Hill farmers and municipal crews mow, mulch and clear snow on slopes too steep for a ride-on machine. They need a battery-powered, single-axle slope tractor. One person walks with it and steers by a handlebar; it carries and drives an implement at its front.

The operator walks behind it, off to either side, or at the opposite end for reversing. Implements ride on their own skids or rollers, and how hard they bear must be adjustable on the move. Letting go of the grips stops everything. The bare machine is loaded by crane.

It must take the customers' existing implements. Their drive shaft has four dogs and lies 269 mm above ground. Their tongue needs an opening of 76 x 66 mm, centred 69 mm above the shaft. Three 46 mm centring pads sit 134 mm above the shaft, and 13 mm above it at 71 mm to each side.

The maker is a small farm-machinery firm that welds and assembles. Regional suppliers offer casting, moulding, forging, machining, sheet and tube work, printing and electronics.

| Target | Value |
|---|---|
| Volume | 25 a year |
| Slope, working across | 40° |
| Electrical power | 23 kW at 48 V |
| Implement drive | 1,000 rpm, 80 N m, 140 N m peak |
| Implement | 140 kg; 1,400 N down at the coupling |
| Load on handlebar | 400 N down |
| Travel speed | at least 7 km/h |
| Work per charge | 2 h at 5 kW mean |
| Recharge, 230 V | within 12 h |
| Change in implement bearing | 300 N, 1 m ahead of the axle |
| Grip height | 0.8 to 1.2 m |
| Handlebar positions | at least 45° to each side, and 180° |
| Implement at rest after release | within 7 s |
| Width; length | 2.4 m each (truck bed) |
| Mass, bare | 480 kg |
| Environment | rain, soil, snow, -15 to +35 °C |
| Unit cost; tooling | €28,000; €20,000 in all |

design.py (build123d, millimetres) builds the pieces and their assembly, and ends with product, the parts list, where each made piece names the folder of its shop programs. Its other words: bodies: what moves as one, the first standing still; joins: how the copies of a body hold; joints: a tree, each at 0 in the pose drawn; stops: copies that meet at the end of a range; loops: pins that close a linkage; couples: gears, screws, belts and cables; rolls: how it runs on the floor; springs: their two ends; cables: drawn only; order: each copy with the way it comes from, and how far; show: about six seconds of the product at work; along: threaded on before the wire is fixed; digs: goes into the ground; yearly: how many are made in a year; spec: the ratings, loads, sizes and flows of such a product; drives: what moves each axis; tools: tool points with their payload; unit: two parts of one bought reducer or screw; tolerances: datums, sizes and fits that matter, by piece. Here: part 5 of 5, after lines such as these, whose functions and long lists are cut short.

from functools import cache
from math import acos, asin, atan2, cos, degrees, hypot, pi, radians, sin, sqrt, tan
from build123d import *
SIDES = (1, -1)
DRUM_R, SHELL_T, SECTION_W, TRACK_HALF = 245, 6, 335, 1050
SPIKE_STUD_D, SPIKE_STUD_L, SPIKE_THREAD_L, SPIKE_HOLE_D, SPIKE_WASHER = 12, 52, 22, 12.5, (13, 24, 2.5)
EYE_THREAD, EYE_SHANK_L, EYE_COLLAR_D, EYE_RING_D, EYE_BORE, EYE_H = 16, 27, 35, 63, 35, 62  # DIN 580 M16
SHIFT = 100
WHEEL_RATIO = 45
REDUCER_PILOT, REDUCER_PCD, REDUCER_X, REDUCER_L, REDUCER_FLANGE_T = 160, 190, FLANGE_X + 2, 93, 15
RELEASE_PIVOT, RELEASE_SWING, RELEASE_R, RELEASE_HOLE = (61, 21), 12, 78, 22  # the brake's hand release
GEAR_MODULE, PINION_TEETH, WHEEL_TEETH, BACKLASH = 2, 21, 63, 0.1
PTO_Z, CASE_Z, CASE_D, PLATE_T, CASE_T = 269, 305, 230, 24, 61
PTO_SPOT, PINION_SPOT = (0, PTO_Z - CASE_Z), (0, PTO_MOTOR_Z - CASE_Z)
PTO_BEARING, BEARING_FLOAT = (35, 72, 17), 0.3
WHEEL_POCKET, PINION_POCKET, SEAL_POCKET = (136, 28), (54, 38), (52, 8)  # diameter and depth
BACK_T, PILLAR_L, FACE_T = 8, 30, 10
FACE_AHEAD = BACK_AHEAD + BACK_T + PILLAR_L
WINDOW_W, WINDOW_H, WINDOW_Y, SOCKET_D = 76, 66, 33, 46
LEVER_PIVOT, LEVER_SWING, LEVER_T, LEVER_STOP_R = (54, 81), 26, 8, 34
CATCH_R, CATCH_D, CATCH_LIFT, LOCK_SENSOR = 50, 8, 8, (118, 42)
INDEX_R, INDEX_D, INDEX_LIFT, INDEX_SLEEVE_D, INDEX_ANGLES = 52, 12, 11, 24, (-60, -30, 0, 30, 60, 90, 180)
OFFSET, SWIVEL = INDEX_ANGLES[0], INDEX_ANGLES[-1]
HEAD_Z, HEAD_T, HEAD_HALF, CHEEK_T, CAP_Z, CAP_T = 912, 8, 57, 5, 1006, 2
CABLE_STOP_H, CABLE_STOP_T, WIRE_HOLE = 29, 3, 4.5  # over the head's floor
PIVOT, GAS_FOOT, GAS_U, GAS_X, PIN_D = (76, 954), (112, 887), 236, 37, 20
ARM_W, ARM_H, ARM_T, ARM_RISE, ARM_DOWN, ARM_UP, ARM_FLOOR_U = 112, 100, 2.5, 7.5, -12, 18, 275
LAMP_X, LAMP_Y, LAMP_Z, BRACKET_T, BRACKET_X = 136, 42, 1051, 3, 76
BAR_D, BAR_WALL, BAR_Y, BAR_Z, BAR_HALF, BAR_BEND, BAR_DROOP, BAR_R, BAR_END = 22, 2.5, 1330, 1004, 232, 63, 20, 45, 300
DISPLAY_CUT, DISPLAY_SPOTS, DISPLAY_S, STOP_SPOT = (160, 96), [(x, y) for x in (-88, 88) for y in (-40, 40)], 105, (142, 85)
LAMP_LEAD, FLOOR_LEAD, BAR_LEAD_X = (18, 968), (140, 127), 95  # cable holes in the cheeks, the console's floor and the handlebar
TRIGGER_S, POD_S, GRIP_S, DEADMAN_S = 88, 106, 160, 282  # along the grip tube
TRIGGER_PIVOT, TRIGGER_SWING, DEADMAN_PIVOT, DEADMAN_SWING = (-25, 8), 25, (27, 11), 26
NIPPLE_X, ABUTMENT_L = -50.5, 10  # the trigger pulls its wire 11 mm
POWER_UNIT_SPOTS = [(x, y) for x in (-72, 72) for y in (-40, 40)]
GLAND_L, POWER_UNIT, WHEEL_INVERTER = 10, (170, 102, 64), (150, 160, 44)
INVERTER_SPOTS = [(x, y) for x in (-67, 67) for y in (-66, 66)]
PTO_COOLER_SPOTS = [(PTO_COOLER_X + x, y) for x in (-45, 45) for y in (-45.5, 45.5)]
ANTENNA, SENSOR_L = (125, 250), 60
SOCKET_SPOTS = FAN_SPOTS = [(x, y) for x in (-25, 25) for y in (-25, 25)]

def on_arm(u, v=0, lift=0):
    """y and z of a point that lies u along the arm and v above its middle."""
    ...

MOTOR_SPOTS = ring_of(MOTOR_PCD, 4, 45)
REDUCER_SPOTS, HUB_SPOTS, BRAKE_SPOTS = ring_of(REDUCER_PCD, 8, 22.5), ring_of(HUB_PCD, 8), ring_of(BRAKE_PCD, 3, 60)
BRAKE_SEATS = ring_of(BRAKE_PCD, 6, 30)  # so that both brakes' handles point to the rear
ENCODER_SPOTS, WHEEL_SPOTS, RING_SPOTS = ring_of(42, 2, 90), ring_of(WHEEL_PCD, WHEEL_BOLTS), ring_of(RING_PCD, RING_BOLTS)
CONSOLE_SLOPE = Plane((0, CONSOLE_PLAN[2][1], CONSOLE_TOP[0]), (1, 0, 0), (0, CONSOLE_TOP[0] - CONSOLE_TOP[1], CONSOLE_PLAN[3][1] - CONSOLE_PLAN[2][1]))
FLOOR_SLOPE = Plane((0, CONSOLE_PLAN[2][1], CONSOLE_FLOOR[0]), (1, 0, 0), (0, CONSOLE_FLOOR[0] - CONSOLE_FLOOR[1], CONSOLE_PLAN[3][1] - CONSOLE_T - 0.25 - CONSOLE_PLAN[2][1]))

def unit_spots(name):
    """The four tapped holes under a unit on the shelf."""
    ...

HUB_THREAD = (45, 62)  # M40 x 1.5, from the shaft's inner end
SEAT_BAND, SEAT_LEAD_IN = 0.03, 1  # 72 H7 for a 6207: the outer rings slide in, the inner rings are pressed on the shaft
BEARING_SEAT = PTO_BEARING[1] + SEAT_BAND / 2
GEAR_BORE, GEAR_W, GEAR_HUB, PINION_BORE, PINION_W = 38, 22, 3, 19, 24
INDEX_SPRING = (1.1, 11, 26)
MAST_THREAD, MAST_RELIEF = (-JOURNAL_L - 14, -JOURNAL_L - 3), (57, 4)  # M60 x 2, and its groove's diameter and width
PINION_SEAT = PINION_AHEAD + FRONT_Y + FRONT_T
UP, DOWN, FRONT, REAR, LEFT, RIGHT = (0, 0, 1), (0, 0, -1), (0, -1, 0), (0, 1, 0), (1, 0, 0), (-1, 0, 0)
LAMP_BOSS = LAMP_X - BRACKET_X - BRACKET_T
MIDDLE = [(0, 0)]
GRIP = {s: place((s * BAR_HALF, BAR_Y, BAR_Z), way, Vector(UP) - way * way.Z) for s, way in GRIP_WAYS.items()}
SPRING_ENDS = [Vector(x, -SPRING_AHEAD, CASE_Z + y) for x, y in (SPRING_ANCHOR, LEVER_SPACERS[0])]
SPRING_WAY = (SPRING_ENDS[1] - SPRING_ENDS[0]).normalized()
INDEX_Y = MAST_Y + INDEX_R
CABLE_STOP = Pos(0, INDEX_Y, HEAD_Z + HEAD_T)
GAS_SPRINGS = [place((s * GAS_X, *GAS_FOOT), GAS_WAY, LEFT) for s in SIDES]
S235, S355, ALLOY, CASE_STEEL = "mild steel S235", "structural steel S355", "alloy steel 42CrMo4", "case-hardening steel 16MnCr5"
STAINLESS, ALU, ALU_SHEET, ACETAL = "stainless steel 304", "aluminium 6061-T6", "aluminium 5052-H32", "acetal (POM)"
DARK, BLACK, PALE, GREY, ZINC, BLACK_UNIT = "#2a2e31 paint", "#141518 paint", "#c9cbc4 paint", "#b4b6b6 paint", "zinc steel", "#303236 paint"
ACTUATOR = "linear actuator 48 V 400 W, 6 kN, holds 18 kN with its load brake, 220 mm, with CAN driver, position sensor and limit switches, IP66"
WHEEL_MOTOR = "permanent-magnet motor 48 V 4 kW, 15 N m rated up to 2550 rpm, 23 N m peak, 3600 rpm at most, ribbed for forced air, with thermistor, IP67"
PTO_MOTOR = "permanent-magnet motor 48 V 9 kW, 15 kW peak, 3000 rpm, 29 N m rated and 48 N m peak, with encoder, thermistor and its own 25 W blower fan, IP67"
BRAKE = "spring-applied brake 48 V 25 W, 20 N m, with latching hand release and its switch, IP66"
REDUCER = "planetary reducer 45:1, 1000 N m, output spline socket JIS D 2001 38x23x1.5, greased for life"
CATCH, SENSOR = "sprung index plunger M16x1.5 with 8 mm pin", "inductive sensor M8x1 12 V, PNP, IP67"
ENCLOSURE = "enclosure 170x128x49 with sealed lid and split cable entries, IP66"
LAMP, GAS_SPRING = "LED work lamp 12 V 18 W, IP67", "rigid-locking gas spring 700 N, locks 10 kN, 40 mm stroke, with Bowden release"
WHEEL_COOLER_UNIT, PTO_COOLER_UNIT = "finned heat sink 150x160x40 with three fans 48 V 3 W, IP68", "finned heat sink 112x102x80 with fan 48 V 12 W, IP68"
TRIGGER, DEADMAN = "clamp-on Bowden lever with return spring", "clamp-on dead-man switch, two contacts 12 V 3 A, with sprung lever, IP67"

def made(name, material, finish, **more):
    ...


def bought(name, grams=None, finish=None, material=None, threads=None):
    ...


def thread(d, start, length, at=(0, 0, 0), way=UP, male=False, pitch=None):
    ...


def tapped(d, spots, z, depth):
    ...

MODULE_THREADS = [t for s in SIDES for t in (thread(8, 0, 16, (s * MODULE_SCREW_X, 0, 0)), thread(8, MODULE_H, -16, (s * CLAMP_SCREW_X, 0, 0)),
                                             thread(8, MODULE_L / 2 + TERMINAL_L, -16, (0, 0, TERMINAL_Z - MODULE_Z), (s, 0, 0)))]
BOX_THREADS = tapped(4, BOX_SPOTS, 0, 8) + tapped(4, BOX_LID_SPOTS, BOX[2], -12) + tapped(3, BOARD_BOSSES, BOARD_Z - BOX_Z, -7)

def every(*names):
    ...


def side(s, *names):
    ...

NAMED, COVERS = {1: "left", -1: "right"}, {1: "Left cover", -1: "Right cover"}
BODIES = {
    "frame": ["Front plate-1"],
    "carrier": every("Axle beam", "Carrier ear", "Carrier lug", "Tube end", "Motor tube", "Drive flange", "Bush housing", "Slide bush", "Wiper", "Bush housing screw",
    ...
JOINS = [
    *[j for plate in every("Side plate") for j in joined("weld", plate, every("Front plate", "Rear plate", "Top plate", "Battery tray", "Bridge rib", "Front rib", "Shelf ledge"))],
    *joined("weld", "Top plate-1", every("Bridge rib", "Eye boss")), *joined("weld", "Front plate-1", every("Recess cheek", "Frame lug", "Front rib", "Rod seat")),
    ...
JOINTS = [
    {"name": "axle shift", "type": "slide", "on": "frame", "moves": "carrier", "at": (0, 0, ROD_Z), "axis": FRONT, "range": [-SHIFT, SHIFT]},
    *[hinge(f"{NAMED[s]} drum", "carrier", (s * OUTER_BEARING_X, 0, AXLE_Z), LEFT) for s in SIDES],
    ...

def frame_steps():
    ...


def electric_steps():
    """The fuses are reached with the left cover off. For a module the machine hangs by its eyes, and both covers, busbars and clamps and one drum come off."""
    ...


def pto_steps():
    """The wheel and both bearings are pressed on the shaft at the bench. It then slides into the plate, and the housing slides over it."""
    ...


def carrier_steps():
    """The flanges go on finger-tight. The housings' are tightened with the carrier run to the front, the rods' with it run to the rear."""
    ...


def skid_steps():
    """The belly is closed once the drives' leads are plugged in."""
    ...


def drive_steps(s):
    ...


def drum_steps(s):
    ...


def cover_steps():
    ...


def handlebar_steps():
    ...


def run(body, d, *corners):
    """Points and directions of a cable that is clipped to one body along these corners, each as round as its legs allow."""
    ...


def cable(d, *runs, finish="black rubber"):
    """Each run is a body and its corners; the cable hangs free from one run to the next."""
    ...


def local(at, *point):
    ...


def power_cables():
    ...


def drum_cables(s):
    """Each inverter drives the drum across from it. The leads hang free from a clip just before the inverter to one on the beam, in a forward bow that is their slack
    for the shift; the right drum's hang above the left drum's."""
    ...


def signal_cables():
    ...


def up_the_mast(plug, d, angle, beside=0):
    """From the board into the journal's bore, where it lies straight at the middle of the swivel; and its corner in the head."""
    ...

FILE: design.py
def handlebar_cables():
    arm = lambda x, u, v: (x, *on_arm(u, v))
    display = lambda x, s, z=-12: CONSOLE_SLOPE.from_local_coords((x, DISPLAY_S + s, z))
    button = lambda x, z, s=0: CONSOLE_SLOPE.from_local_coords((STOP_SPOT[0] + x, STOP_SPOT[1] + s, z))
    floor = lambda x, z: FLOOR_SLOPE.from_local_coords((x, FLOOR_LEAD[1], z))
    along_arm = lambda x: [arm(x, 120, 26), arm(x, 145, 20), arm(x, 236, 28), arm(x, 880, 10)]
    edge, cables = DISPLAY_CUT[0] / 2 - 0.5, []
    for plug, d, angle, x, ends in (("harness", 9, 180, -17, [display(-14, -100), display(-14, 0.5 - DISPLAY_CUT[1] / 2)]),
                                    ("stop", 6, 0, 17, [(60, 1110, 1060), button(-60, -28), button(-10, -28)])):
        below, above = up_the_mast(plug, d, angle)
        cables.append(cable(d, below, ("head", *above, (x, 0, 961)), ("arm", *along_arm(x), *ends)))
    for s in SIDES:
        below, above = up_the_mast("lamps", 5, -90 + 35 * s, 3 * s)
        cables.append(cable(5, below, ("head", *above, (s * 25, *LAMP_LEAD), (s * 92, *LAMP_LEAD), (s * 90, LAMP_Y, 1010), (s * 90, LAMP_Y, LAMP_Z - 13))))
        grip, hole = lambda *point: local(GRIP[s], *point), s * FLOOR_LEAD[0]
        cables.append(cable(5, ("arm", grip(0, -s * 22, POD_S + 14), grip(0, -s * 45, POD_S + 14), (s * 170, 1385, 972), floor(hole - s * 5, -22), floor(hole - s * 5, 30),
                                display(s * (edge + 20), 30), display(s * edge, 30))))
        cables.append(cable(5, ("arm", grip(0, 0, BAR_END), grip(0, 0, 20), (s * (BAR_HALF - 20), BAR_Y, BAR_Z), (s * (BAR_LEAD_X + 15), BAR_Y + 6, BAR_Z),
                                (s * BAR_LEAD_X, BAR_Y + 6, BAR_Z), (s * BAR_LEAD_X, BAR_Y - 28, BAR_Z), button(-30, -44 + 8 * s, 60), button(0, -25 + 4 * s, 32), button(0, -25 + 4 * s, 10))))
        along_grip = [grip(NIPPLE_X, 0, TRIGGER_S - ABUTMENT_L), grip(NIPPLE_X, 0, TRIGGER_S - 35), grip(-26, 0, 5)]
        bowden = ["arm", *along_grip, floor(hole + s * 5, -22), floor(hole + s * 5, 25), (s * 40, 1100, 1050)]
        if s > 0:
            sheath = cable(5, (*bowden, *along_arm(0)[::-1]), ("head", *[local(CABLE_STOP, 0, y, z) for y, z in ((45, 65), (0, 64), (0, CABLE_STOP_H + 10))]))
            pulled = run("index pin", 1.5, local(CABLE_STOP, 0, 0, 10), local(CABLE_STOP, 0, 0, 8))
        else:
            release = lambda k: (f"{NAMED[SIDES[k]]} gas rod", *[local(GAS_SPRINGS[k], 0, -10 - up, 36) for up in (8, 0)])
            sheath, pulled = cable(5, (*bowden, arm(-28, 880, 10), arm(-GAS_X, 236, 28), arm(-GAS_X, 190, 28)), release(1)), []
            cables.append(cable(5, ("arm", arm(-32, 560, 19), arm(-28, 500, 36), arm(GAS_X, 320, 38), arm(GAS_X, 236, 28), arm(GAS_X, 190, 28)), release(0)))
        nipple = run(f"{NAMED[s]} trigger", 1.5, grip(NIPPLE_X, 0, TRIGGER_S + 3), grip(NIPPLE_X, 0, TRIGGER_S + 1))
        cables += [sheath, {"d": 1.5, "finish": "stainless steel", "through": nipple + sheath["through"] + pulled}]
    return cables


# 48 V, 12 kWh: four fused modules, 600 A together, on two covered busbars; plus through the isolator, both poles to the contactor box (150 mm2, 125 C).
#   The controller reads the box's shunt and holds the sum of all branches to 480 A, 23 kW, under the 500 A fuse: drums first, then the PTO, then the socket.
#   PTO inverter, 350 A peak (2 x 70 mm2): PTO motor (3 x 35 mm2); its encoder, thermistor and blower in the signal cable; the cooler's fan.
#   Two wheel inverters, 200 A peak each (2 x 25 mm2): motor (3 x 16 mm2); brake, 25 W, its release switch, thermistor and motor fan, 25 W, in the signal cable;
#   encoder; the cooler's fans.
#   Axle actuator, 400 W, with its own driver; implement socket, 200 A (2 x 50 mm2), which also takes a fast charger.
#   Ahead of the contactor, each on its own fuse: the converter, 4 A, and the charger, 27 A.
# 230 V, 6 A, from the mains inlet to the charger; the inlet's earth goes to the charger's case and to a screw of its own in the frame.
# 12 V, 15 A, from the converter to the controller board: two lamps, 3 A, and two fans, 0.7 A, which also run while it charges;
#   through the key switch, 2 A in all: contactor coil 1 A, display 0.5 A, receiver 0.2 A, relays, sensors and logic.
# CAN from the board: trunk to the contactor box, on to the inverters and the actuator; the modules in a chain; the charger; the receiver; the display.
#   Each of these five plugs has a TVS array on the board.
# 5 V from the display: the two switch pods. The receiver's coaxial lead goes to the antenna on the lid.
# The stop loop has two wired channels, each through one contact of a dead-man switch (or of the receiver, as the key chooses) and one of the stop button to a
#   relay with guided contacts; the first also passes the charger's interlock, which opens on mains. Each relay feeds one stop input of the three inverters,
#   the first also the contactor; when either drops, the wheel drives lose their torque and their brakes close. Both are read back, and one that sticks bars the next start.
#   The PTO has no brake of its own: its inverter, fed by the slowing motor once the contactor is open, brakes the implement into its resistor and then turns the torque off.
# Lock sensor, by way of the trunk: the PTO runs only with the coupling lever shut.
# Swivel sensor: with the bar locked at 180 degrees the controls are mirrored, the speed is held to walking pace and the PTO is off.
# Air: in through the rear filters, past the charger and the modules, and through the three coolers. The PTO motor's blower sends it out through the skid;
#   the wheel motors' fans draw it through the axle beam and drive it along the motors' ribs and out inside the drums.
# Bowden cables: the left trigger lifts the index pin; the right one, through a splitter in the arm, frees both gas springs.
CABLES = [*power_cables(), *drum_cables(1), *drum_cables(-1), *signal_cables(), *handlebar_cables()]

product = {
    "name": "Electric single-axle slope tractor",
    "yearly": 25,
    "pieces": {
        "Side plate": made("Side plate", S235, DARK),
        "Front plate": made("Front plate", S235, DARK),
        "Rear plate": made("Rear plate", S235, DARK),
        "Top plate": made("Top plate", S235, DARK),
        "Bridge rib": made("Bridge rib", S235, DARK),
        "Front rib": made("Front rib", S235, DARK),
        "Shelf ledge": made("Shelf ledge", S235, DARK),
        "Battery tray": made("Battery tray", S235, DARK),
        "Recess pan": made("Recess pan", S235, DARK),
        "Recess cheek": made("Recess cheek", S235, DARK),
        "Eye boss": made("Eye boss", S355, DARK),
        "Cover post": made("Cover post", S355, DARK),
        "Rod seat": made("Rod seat", S355, DARK),
        "Frame lug": made("Frame lug", S355, DARK),
        "Skid plate": made("Skid plate", S235, DARK),
        "Skid nut": bought("CLINCH M6"),
        "Skid screw": bought("ISO7380 M6x12", finish=ZINC),
        "Sill": made("Sill", S235, DARK),
        "Sill nut": bought("CLINCH M6"),
        "Sill screw": bought("ISO7380 M6x12", finish=ZINC),
        "Service cover": made("Service cover", ALU_SHEET, DARK),
        "Service nut": bought("CLINCH M6"),
        "Service screw": bought("ISO7380 M6x12", finish=ZINC),
        "Left cover": made("Left cover", ALU_SHEET, PALE),
        "Left cover nose": made("Left cover nose", ALU_SHEET, PALE),
        "Left cover tail": made("Left cover tail", ALU_SHEET, PALE),
        "Right cover": made("Right cover", ALU_SHEET, PALE),
        "Right cover nose": made("Right cover nose", ALU_SHEET, PALE),
        "Right cover tail": made("Right cover tail", ALU_SHEET, PALE),
        "Nose tab": made("Nose tab", ALU_SHEET, PALE),
        "Nose nut": bought("CLINCH M4"),
        "Nose screw": bought("ISO7380 M4x8", finish=ZINC),
        "Cover screw": bought("ISO7380 M6x12", finish=ZINC),
        "Deck": made("Deck", ALU_SHEET, GREY),
        "Lid": made("Lid", ALU_SHEET, GREY),
        "Lid rib": made("Lid rib", ALU_SHEET, GREY),
        "Lid gasket": made("Lid gasket", "foam", "black rubber"),
        "Deck dowel": bought("ISO2338 6x12", finish="stainless steel"),
        "Deck screw": bought("ISO7380 M6x12", finish=ZINC),
        "Lifting eye": bought("eye bolt DIN 580 M16", 280, "blackened steel", "steel", [thread(EYE_THREAD, 0, -EYE_SHANK_L, male=True)]),
        "Guide rod": made("Guide rod", "hardened shaft steel", "chrome"),
        "Rod screw": bought("ISO7380 M10x25", finish=ZINC),
        "Rod flange": made("Rod flange", S355, ZINC),
        "Rod flange washer": bought("ISO7089 M10", finish=ZINC),
        "Rod flange screw": bought("ISO4017 M10x20", finish=ZINC),
        "Stop sleeve": made("Stop sleeve", ACETAL, "black plastic"),
        "Stop buffer": bought("rubber buffer ring 39x60x20", 38, "black rubber", "rubber NR"),
        "Axle beam": made("Axle beam", S355, DARK),
        "Carrier ear": made("Carrier ear", S355, DARK),
        "Carrier lug": made("Carrier lug", S355, DARK),
        "Tube end": made("Tube end", S355, DARK),
        "Motor tube": made("Motor tube", S355, DARK),
        "Drive flange": made("Drive flange", S355, DARK),
        "Tube hood": made("Tube hood", S235, DARK),
        "Motor fan": bought("fan 92x92x38 48 V 25 W, IP68", 260, "black plastic", "PBT-GF30"),
        "Motor fan screw": bought("ISO4762 M4x45", finish=ZINC),
        "Bush housing": made("Bush housing", ALU, "aluminium"),
        "Slide bush": bought("composite bush 40x44x50", 95, "bronze", "bronze"),
        "Wiper": bought("wiper ring 40x48x5 NBR", 6, "black rubber", "rubber NBR"),
        "Housing flange": made("Housing flange", S355, ZINC),
        "Housing washer": bought("ISO7089 M10", finish=ZINC),
        "Bush housing screw": bought("ISO4762 M10x25", finish=ZINC),
        "Power grommet": bought("slit rubber grommet 56x22x20 for three cables", 20, "black rubber", "rubber EPDM"),
        "Actuator": bought(ACTUATOR, 3300, BLACK_UNIT, "aluminium"),
        "Actuator rod": bought(ACTUATOR, 700, "chrome", "steel"),
        "Clevis pin": made("Clevis pin", "steel C45", ZINC),
        "Clevis clip": bought("DIN6799 9"),
        "Wheel motor": bought(WHEEL_MOTOR, 7000, BLACK_UNIT, "aluminium", tapped(6, BRAKE_SEATS, 0, 14)),
        "Wheel rotor": bought(WHEEL_MOTOR, 3000, "steel", "steel"),
        "Motor screw": bought("ISO4762 M8x160", finish=ZINC),
        "Brake": bought(BRAKE, 2200, "steel", "steel", tapped(4, ENCODER_SPOTS, 0, 9)),
        "Brake disc": bought(BRAKE, 200, "steel", "steel"),
        "Brake release": bought(BRAKE, 25, "steel", "steel", [thread(8, 0, 12, (RELEASE_R, 0, RELEASE_PIVOT[1]), RIGHT)]),
        "Release handle": bought("lever handle M8 x 63 with ball knob", 50, "black plastic", "steel", [thread(8, 0, -10, male=True)]),
        "Brake screw": bought("ISO4762 M6x50", finish=ZINC),
        "Encoder": bought("magnetic shaft encoder 5 V, 12 bit, IP67", 70, BLACK_UNIT, "aluminium"),
        "Encoder screw": bought("ISO4762 M4x20", finish=ZINC),
        "Reducer": bought(REDUCER, 7200, "#6b7075 paint", "steel", tapped(8, MOTOR_SPOTS, 0, 22) + tapped(10, HUB_SPOTS, REDUCER_L, -20)),
        "Reducer input": bought(REDUCER, 300, "steel", "steel"),
        "Reducer output": bought(REDUCER, 1900, "steel", "steel"),
        "Grass guard": made("Grass guard", ALU_SHEET, BLACK),
        "Reducer washer": bought("ISO7089 M12", finish=ZINC),
        "Reducer screw": bought("ISO4762 M12x35", finish=ZINC),
        "Hub housing": made("Hub housing", ALU, "aluminium"),
        "Hub O-ring": bought("ORING 107x2"),
        "Hub screw": bought("ISO4762 M10x30", finish=ZINC),
        "Inner cup": bought("tapered roller bearing 32009 45x75x20", 120, "steel", "steel"),
        "Inner cone": bought("tapered roller bearing 32009 45x75x20", 220, "steel", "steel"),
        "Outer cup": bought("tapered roller bearing 32010 50x80x20", 130, "steel", "steel"),
        "Outer cone": bought("tapered roller bearing 32010 50x80x20", 240, "steel", "steel"),
        "Hub seal": bought("cassette seal 60x85x10 NBR", 70, "black rubber", "rubber NBR"),
        "Hub shaft": made("Hub shaft", ALLOY, ZINC, threads=[thread(40, HUB_THREAD[0], HUB_THREAD[1] - HUB_THREAD[0], male=True, pitch=1.5)]),
        "Hub nut": bought("self-locking slotted nut KM8 M40x1.5", 80, "steel", "steel", [thread(40, 0, 9, pitch=1.5)]),
        "Drum shell": made("Drum shell", ALU_SHEET, BLACK),
        "Hub disc": made("Hub disc", ALU_SHEET, BLACK),
        "Wheel washer": bought("ISO7089 M14", finish=ZINC),
        "Wheel bolt": bought("ISO4017 M14x30", finish=ZINC),
        "Drum ring": made("Drum ring", ALU_SHEET, PALE),
        "Inner ring": made("Drum ring", ALU_SHEET, BLACK),
        "Ring bolt": bought("ISO4017 M10x35", finish=ZINC),
        "Ring nut": bought("ISO7040 M10"),
        "Spike cone": made("Spike cone", "aluminium A380", BLACK),
        "Spike tip": made("Spike tip", "steel C45", ZINC, threads=[thread(SPIKE_STUD_D, -SPIKE_STUD_L, SPIKE_THREAD_L, male=True)]),
        "Spike washer": bought("ISO7089 M12", finish=ZINC),
        "Spike nut": bought("ISO7040 M12", finish=ZINC),
        "Gear plate": made("Gear plate", ALU, BLACK),
        "Mount screw": bought("ISO4762 M12x30", finish=ZINC),
        "Gear dowel": bought("ISO2338 8x24"),
        "PTO motor": bought(PTO_MOTOR, 13500, BLACK_UNIT, "aluminium", tapped(8, MOTOR_SPOTS, 0, -18)),
        "PTO rotor": bought(PTO_MOTOR, 6000, "steel", "steel", tapped(6, MIDDLE, PINION_SEAT + PINION_W - 0.5, -18)),
        "Motor seal": bought("lip seal 25x35x7 FKM", 8, "black rubber", "rubber FKM"),
        "Screw seal": bought("bonded seal M8 8.7x14x1", 1, ZINC, "steel"),
        "PTO motor screw": bought("ISO4762 M8x35", finish=ZINC),
        "Pinion": made("Pinion", CASE_STEEL, "steel"),
        "Pinion washer": bought("shaft end washer 6.4x28x2", 9, ZINC, "steel"),
        "Pinion screw": bought("ISO4762 M6x16", finish=ZINC),
        "PTO shaft": made("PTO shaft", ALLOY, ZINC),
        "Gear wheel": made("Gear wheel", CASE_STEEL, "steel"),
        "Gear key": bought("parallel key DIN 6885 A 10x8x22", 11, "steel", "steel"),
        "PTO bearing": bought("ball bearing 6207-2RS 35x72x17", 180, "steel", "steel"),
        "PTO bearing ring": bought("ball bearing 6207-2RS 35x72x17", 110, "steel", "steel"),
        "Gear housing": made("Gear housing", ALU, BLACK),
        "PTO seal": bought("lip seal 35x52x8 NBR", 18, "black rubber", "rubber NBR"),
        "Gear housing screw": bought("ISO4762 M8x70", finish=ZINC),
        "Breather": bought("gearbox breather M10x1", 9, "blackened steel", "steel", [thread(10, 0, -8, male=True, pitch=1)]),
        "Oil plug": bought("taper plug DIN 906 M10x1", 4, "blackened steel", "steel", [thread(10, 0, -8, male=True, pitch=1)]),
        "Coupling dowel": bought("ISO2338 8x20"),
        "Coupling back": made("Coupling back", S355, ZINC),
        "Tongue guide": made("Tongue guide", S235, ZINC),
        "Coupling pillar": made("Coupling pillar", S355, ZINC),
        "Coupling face": made("Coupling face", S355, ZINC),
        "Centring pad": made("Centring pad", "steel C45", BLACK),
        "Coupling screw": bought("ISO4762 M12x70", finish=ZINC),
        "Lever pin": made("Lever pin", "steel C45", ZINC),
        "Lever dowel": bought("ISO2338 8x28"),
        "Spring post": bought("grooved pin with neck DIN 1469 C 8x28", 10, ZINC, "steel"),
        "Lever strut": made("Lever strut", S355, ZINC),
        "Lever spacer": made("Lever spacer", S355, ZINC),
        "Lever plate": made("Lever plate", S355, ZINC),
        "Lever spring": made("Lever spring", STAINLESS, "stainless steel"),
        "Lever catch": bought(CATCH, 45, "blackened steel", "steel", [thread(16, 0, BACK_T - 0.5, male=True, pitch=1.5)]),
        "Catch pin": bought(CATCH, 30, "black plastic", "steel"),
        "Lock sensor": bought(SENSOR, 18, "stainless steel", "stainless steel", [thread(8, 0, -SENSOR_L, male=True, pitch=1)]),
        "Swivel sensor": bought(SENSOR, 18, "stainless steel", "stainless steel", [thread(8, 0, -SENSOR_L, male=True, pitch=1)]),
        "Sensor nut": bought("thin nut M8x1", 3, "stainless steel", "stainless steel", [thread(8, 0, 4, pitch=1)]),
        "Sensor grommet": bought("rubber grommet 4x10x8", 1, "black rubber", "rubber EPDM"),
        "Mast foot": made("Mast foot", S355, DARK),
        "Foot screw": bought("ISO4762 M8x20", finish=ZINC),
        "Swivel stop": bought("hardened stainless dowel ISO 8734 12x60", 53, "stainless steel", "stainless steel 420"),
        "Mast bush": made("Mast bush", "phosphor bronze", "bronze"),
        "Mast journal": made("Mast journal", S355, DARK, threads=[thread(60, MAST_THREAD[0], MAST_THREAD[1] - MAST_THREAD[0], male=True, pitch=2)]),
        "Mast nut": bought("self-locking slotted nut KM12 M60x2", 160, "steel", "steel", [thread(60, 0, 11, pitch=2)]),
        "Head floor": made("Head floor", S355, DARK),
        "Head cheek": made("Head cheek", S355, DARK),
        "Head front": made("Head front", S355, DARK),
        "Head top": made("Head top", S355, DARK),
        "Index sleeve": made("Index sleeve", S355, DARK),
        "Index pin": made("Index pin", ALLOY, ZINC),
        "Index spring": made("Index spring", STAINLESS, "stainless steel"),
        "Index clip": bought("DIN6799 4"),
        "Cable stop": made("Cable stop", S235, DARK),
        "Cable adjuster": bought("Bowden cable adjuster M6x16", 6, ZINC, "steel", [thread(6, 0, -16, male=True)]),
        "Adjuster nut": bought("ISO4035 M6", finish=ZINC),
        "Mast cap": made("Mast cap", ALU_SHEET, "#1592b8 paint"),
        "Cap screw": bought("ISO7380 M5x8", finish=ZINC),
        "Lamp bracket": made("Lamp bracket", S355, DARK),
        "Bracket screw": bought("ISO7380 M5x8", finish=ZINC),
        "Lamp": bought(LAMP, 260, BLACK_UNIT, "aluminium", [thread(8, 0, 16, (-LAMP_BOSS, 0, 0), LEFT)]),
        "Lamp lens": bought(LAMP, 15, "#7d8580 plastic", "PC"),
        "Lamp screw": bought("ISO7380 M8x16", finish=ZINC),
        "Arm channel": made("Arm channel", S235, DARK),
        "Arm floor": made("Arm floor", S235, DARK),
        "Pivot tube": made("Pivot tube", S355, DARK),
        "Arm boss": made("Arm boss", S355, DARK),
        "Pivot bush": bought("flanged composite bush 20x23x21", 18, "bronze", "bronze"),
        "Pivot pin": made("Pivot pin", ALLOY, ZINC),
        "Pin washer": bought("shaft end washer 8.4x28x2", 9, ZINC, "steel"),
        "Pin screw": bought("ISO7380 M8x16", finish=ZINC),
        "Gas cylinder": bought(GAS_SPRING, 380, BLACK, "steel"),
        "Gas rod": bought(GAS_SPRING, 190, "chrome", "steel"),
        "Gas spacer": made("Gas spacer", ACETAL, "black plastic"),
        "Foot spacer": made("Foot spacer", ACETAL, "black plastic"),
        "Head spacer": made("Head spacer", ACETAL, "black plastic"),
        "Console top": made("Console top", S235, DARK),
        "Console floor": made("Console floor", S235, DARK),
        "Left console side": made("Left console side", S235, DARK),
        "Right console side": made("Right console side", S235, DARK),
        "Bar gusset": made("Bar gusset", S235, DARK),
        "Handlebar": made("Handlebar", S355, DARK),
        "Display": bought("7 inch CAN display 12 V 6 W, IP67", 450, "black plastic", "PC"),
        "Display nut": bought("CLINCH M4"),
        "Display screw": bought("ISO4762 M4x12", finish=ZINC),
        "Stop button": bought("emergency stop button 22 mm, two break contacts 12 V 3 A, IP67", 60, "red plastic", "PA6", [thread(22, 0, -14, male=True, pitch=1)]),
        "Button nut": bought("ring nut M22x1 for a panel button", 2, "black plastic", "PA6", [thread(22, 0, 6, pitch=1)]),
        "Trigger perch": bought(TRIGGER, 50, "black plastic", "aluminium"),
        "Trigger": bought(TRIGGER, 25, "black plastic", "aluminium"),
        "Switch pod": bought("clamp-on thumb throttle with two push buttons, 5 V, IP67", 110, "black plastic", "PA6"),
        "Grip": bought("rubber grip for 22 mm tube", 55, "black rubber", "rubber EPDM"),
        "Dead-man switch": bought(DEADMAN, 60, "black plastic", "PA6"),
        "Dead-man lever": bought(DEADMAN, 18, "red plastic", "PA6"),
        "Battery mat": made("Battery mat", "foam", "black rubber"),
        "Mat washer": bought("ISO7089 M8", finish=ZINC),
        "Battery module": bought("lithium battery module 48 V 3 kWh 150 A, 300 A for 10 s, with fuse, management board, protection and thermistor, IP65", 21250, "#3d5a73 paint", "aluminium", MODULE_THREADS),
        "Module screw": bought("ISO4017 M8x16", finish=ZINC),
        "Battery clamp": made("Battery clamp", ALU_SHEET, "aluminium"),
        "Clamp nut": bought("CLINCH M6"),
        "Clamp screw": bought("ISO7380 M8x16", finish=ZINC),
        "Clamp wall screw": bought("ISO7380 M6x12", finish=ZINC),
        "Busbar": made("Busbar", "copper", "tin"),
        "Terminal washer": bought("conical spring washer DIN 6796 M8 8.4x18x2", 3, ZINC, "steel"),
        "Terminal screw": bought("ISO4017 M8x20", finish=ZINC),
        "Cable lug": bought("tinned tube lug 150 mm2 M8", 85, "tin", "copper"),
        "Lug washer": bought("conical spring washer DIN 6796 M8 8.4x18x2", 3, ZINC, "steel"),
        "Lug screw": bought("ISO4017 M8x25", finish=ZINC),
        "Busbar cover": made("Busbar cover", "PA12", "black plastic"),
        "Earth nut": bought("CLINCH M6"),
        "Earth lug": bought("toothed earth lug 2.5 mm2 M6", 2, "tin", "copper"),
        "Earth screw": bought("ISO7380 M6x10", finish=ZINC),
        "Power panel": made("Power panel", ALU_SHEET, "aluminium"),
        "Panel nut": bought("CLINCH M6"),
        "Panel screw": bought("ISO7380 M6x16", finish=ZINC),
        "PTO inverter": bought("inverter 48 V 9 kW, 350 A peak, with CAN, fan outputs, braking chopper and resistor for 20 kJ, and two-channel safe stop 1 with safe torque off after 5 s, IP65", 2400, BLACK_UNIT, "aluminium", tapped(5, POWER_UNIT_SPOTS, 0, 12.5) + tapped(5, PTO_COOLER_SPOTS, POWER_UNIT[2], -12.5)),
        "PTO cooler": bought(PTO_COOLER_UNIT, 950, "aluminium", "aluminium"),
        "PTO cooler fan": bought(PTO_COOLER_UNIT, 130, "black plastic", "PBT-GF30"),
        "Cooler screw": bought("ISO4762 M5x16", finish=ZINC),
        "Contactor box": bought("contactor box 48 V 600 A with 500 A main fuse, precharge, shunt, fused branches and CAN junction, 12 V coil, IP65", 2200, "#50555a plastic", "aluminium", tapped(5, POWER_UNIT_SPOTS, 0, 12.5)),
        "Power unit screw": bought("ISO7380 M5x12", finish=ZINC),
        "Wheel cooler": bought(WHEEL_COOLER_UNIT, 1400, "aluminium", "aluminium"),
        "Wheel cooler fan": bought(WHEEL_COOLER_UNIT, 35, "black plastic", "PBT-GF30"),
        "Wheel inverter": bought("inverter 48 V 4 kW, 200 A peak, with CAN, brake and fan outputs and two-channel safe torque off, IP67", 1600, BLACK_UNIT, "aluminium", tapped(6, INVERTER_SPOTS, 0, 15)),
        "Inverter screw": bought("ISO7380 M6x55", finish=ZINC),
        "Shelf": made("Shelf", ALU_SHEET, "aluminium"),
        "Shelf screw": bought("ISO7380 M6x10", finish=ZINC),
        "Charger": bought("two-way battery charger 230 V to 48 V 1.3 kW with CAN, interlock relay, mains fuse and earthed case, IP67", 2300, "aluminium", "aluminium", tapped(4, unit_spots("Charger"), 0, 10)),
        "Converter": bought("DC converter 48 V to 12 V 15 A with fuse, IP67", 300, "aluminium", "aluminium", tapped(4, unit_spots("Converter"), 0, 10)),
        "Receiver": bought("radio receiver 12 V with CAN, antenna socket and two stop relays", 120, "#e0a010 plastic", "PA6", tapped(4, unit_spots("Receiver"), 0, 10)),
        "Shelf unit screw": bought("ISO7380 M4x10", finish=ZINC),
        "Controller box": bought(ENCLOSURE, 220, "#b4b6b6 plastic", "PC", BOX_THREADS),
        "Controller board": made("Controller board", "FR4", "green"),
        "Board screw": bought("ISO4762 M3x6", finish=ZINC),
        "Controller lid": bought(ENCLOSURE, 80, "#b4b6b6 plastic", "PC"),
        "Box lid screw": bought("ISO7380 M4x12", finish=ZINC),
        "Antenna": bought("low antenna for the radio receiver, M12x1 stud, with seal, IP67", 45, "black plastic", "PC", [thread(12, 0, -12, male=True, pitch=1)]),
        "Antenna nut": bought("thin nut M12x1", 4, ZINC, "steel", [thread(12, 0, 4, pitch=1)]),
        "Outlet": bought("implement socket 48 V 200 A with spring lid, IP67", 220, "#8c918c plastic", "PA6"),
        "Charge socket": bought("touch-safe mains inlet 230 V 16 A with earth and cap, IP67", 220, "black plastic", "PA6"),
        "Socket nut": bought("CLINCH M4"),
        "Socket screw": bought("ISO7380 M4x10", finish=ZINC),
        "Key switch": bought("key switch off, hand, radio, snap-in, with sealing washer, 12 V 10 A, IP67", 30, "chrome", "PA6"),
        "Isolator": bought("battery isolator switch 48 V 600 A", 420, "red plastic", "PA6", tapped(5, [(s * 27, 0) for s in SIDES], 0, -12)),
        "Isolator screw": bought("ISO7380 M5x12", finish=ZINC),
        "Fan": bought("fan 60x60x25 12 V 4 W with threaded inserts, IP68", 90, "black plastic", "PBT-GF30", tapped(4, FAN_SPOTS, 0, 10)),
        "Fan filter": bought("louvred filter 61x61x8, IP54", 18, "black plastic", "ABS"),
        "Fan screw": bought("ISO7380 M4x20", finish=ZINC),
        "Lamp grommet": bought("rubber grommet 5x10x5", 1, "black rubber", "rubber EPDM"),
        "Console grommet": bought("rubber grommet 22x30x1.5", 4, "black rubber", "rubber EPDM"),
        "Bar grommet": bought("rubber grommet 5x10x2.5", 1, "black rubber", "rubber EPDM"),
    },
    "bodies": BODIES,
    "joins": JOINS,
    "joints": JOINTS,
    "stops": [
        {"joint": "axle shift", "at": SHIFT, "between": ["Bush housing-1", "Stop buffer-1"]}, {"joint": "axle shift", "at": -SHIFT, "between": ["Bush housing-1", "Stop buffer-2"]},
        *[{"joint": "coupling lever", "at": at, "between": ["Lever strut-1", "Lever dowel-1"]} for at in (0, LEVER_SWING)],
        *[{"joint": "lever catch", "at": at, "between": ["Catch pin-1", "Lever catch-1"]} for at in (0, CATCH_LIFT)],
        {"joint": "handlebar swivel", "at": OFFSET, "between": ["Index sleeve-1", "Swivel stop-1"]}, {"joint": "handlebar swivel", "at": SWIVEL, "between": ["Index sleeve-1", "Swivel stop-2"]},
        {"joint": "index pin", "at": 0, "between": ["Index clip-1", "Head floor-1"]}, {"joint": "index pin", "at": INDEX_LIFT, "between": ["Index pin-1", "Head floor-1"]},
        *[{"joint": "handlebar height", "at": at, "between": ["Gas rod-1", "Gas cylinder-1"]} for at in (ARM_DOWN, ARM_UP)],
    ],
    "loops": [{"between": [f"{NAMED[s]} gas rod", "head"], "at": (s * GAS_X, *GAS_FOOT), "axis": LEFT} for s in SIDES],
    "couples": [
        *[{"follows": f"{NAMED[s]} rotor", "drive": f"{NAMED[s]} drum", "ratio": WHEEL_RATIO, "between": side(s, "Reducer input", "Reducer output"), "unit": True} for s in SIDES],
        {"follows": "index pin", "drive": "left trigger", "ratio": INDEX_LIFT / TRIGGER_SWING, "cable": True},
        {"follows": "pto rotor", "drive": "pto", "ratio": -WHEEL_TEETH / PINION_TEETH, "between": ["Pinion-1", "Gear wheel-1"]},
    ],
    "drives": [
        *[{"joint": f"{NAMED[s]} drum", "by": side(s, "Wheel motor", "Wheel rotor"), "rated": 600, "peak": 900, "speed": 480, "brake": True} for s in SIDES],
        {"joint": "pto", "by": ["PTO motor-1", "PTO rotor-1"], "rated": 80, "peak": 140, "speed": 6000},
        {"joint": "axle shift", "by": ["Actuator-1", "Actuator rod-1"], "rated": 6000, "peak": 6000, "speed": 20, "brake": True},  # its limit switches act before the buffers
    ],
    # An implement reaches further ahead and bears on the ground; its whole mass is taken at the coupling
    "tools": [{"on": "Coupling face-1", "at": (0, -FACE_AHEAD - FACE_T, CASE_Z + WINDOW_Y), "payload_kg": 140}],
    "springs": [
        {"copy": "Lever spring-1", "from": ["frame", SPRING_ENDS[0] + SPRING_WAY * 4], "to": ["coupling lever", SPRING_ENDS[1] - SPRING_WAY * 6]},
        {"copy": "Index spring-1", "from": ["index pin", (0, INDEX_Y, HEAD_Z - INDEX_SPRING[2])], "to": ["head", (0, INDEX_Y, HEAD_Z)]},
    ],
    # It has one axle and no stand: bare, it stands on the spikes of its braked drums, with the axle shifted under its centre of mass.
    "rolls": {"along": FRONT, "wheels": [[f"{NAMED[s]} drum", *side(s, "Spike tip")] for s in SIDES]},
    "digs": every("Spike tip"),

    "tolerances": {name: {"features": [{"at": (PTO_SPOT[0] + BEARING_SEAT / 2, PTO_SPOT[1], z + PTO_BEARING[2] / 2), "size": [-SEAT_BAND / 2, SEAT_BAND / 2]}]}
                   for name, z in (("Gear plate", PLATE_T - PTO_BEARING[2]), ("Gear housing", WHEEL_POCKET[1]))},
    "cables": CABLES,
    "order": [*frame_steps(), *electric_steps(), *pto_steps(), *carrier_steps(), *drive_steps(1), *drive_steps(-1), *skid_steps(), *cover_steps(), *handlebar_steps(),
              *drum_steps(1), *drum_steps(-1)],
    "show": [
        {"move": {"right trigger": TRIGGER_SWING}, "seconds": 0.2},
        {"move": {"handlebar height": 8}, "seconds": 0.5},
        {"move": {"right trigger": 0, "left dead-man": DEADMAN_SWING, "right dead-man": DEADMAN_SWING}, "seconds": 0.3},
        {"light": True, "seconds": 0.2},
        {"move": {"roll": 1200, "pto": 1440, "axle shift": SHIFT}, "seconds": 2.4, "steady": True},
        {"move": {"axle shift": 0, "left dead-man": 0, "right dead-man": 0, "lever catch": CATCH_LIFT, "left trigger": TRIGGER_SWING}, "seconds": 0.6},
        {"move": {"coupling lever": LEVER_SWING}, "seconds": 0.4},
        {"move": {"handlebar swivel": SWIVEL, "coupling lever": 0}, "seconds": 1.8},
        {"move": {"left trigger": 0, "lever catch": 0}, "seconds": 0.3},
    ],
    "spec": {
        "size": [2 * TRACK_HALF, None, None],
        "grams": 380000,
        "volts": 48, "watts": 23000,
        "loads": [{"on": "Coupling face-1", "newtons": 1400, "way": DOWN, "at": (0, -FACE_AHEAD - FACE_T, CASE_Z + WINDOW_Y)},
                  {"on": "Handlebar-1", "newtons": 400, "way": DOWN, "at": (0, BAR_Y, BAR_Z)}, {"joint": "pto", "newton_metres": 140}],
    },
}
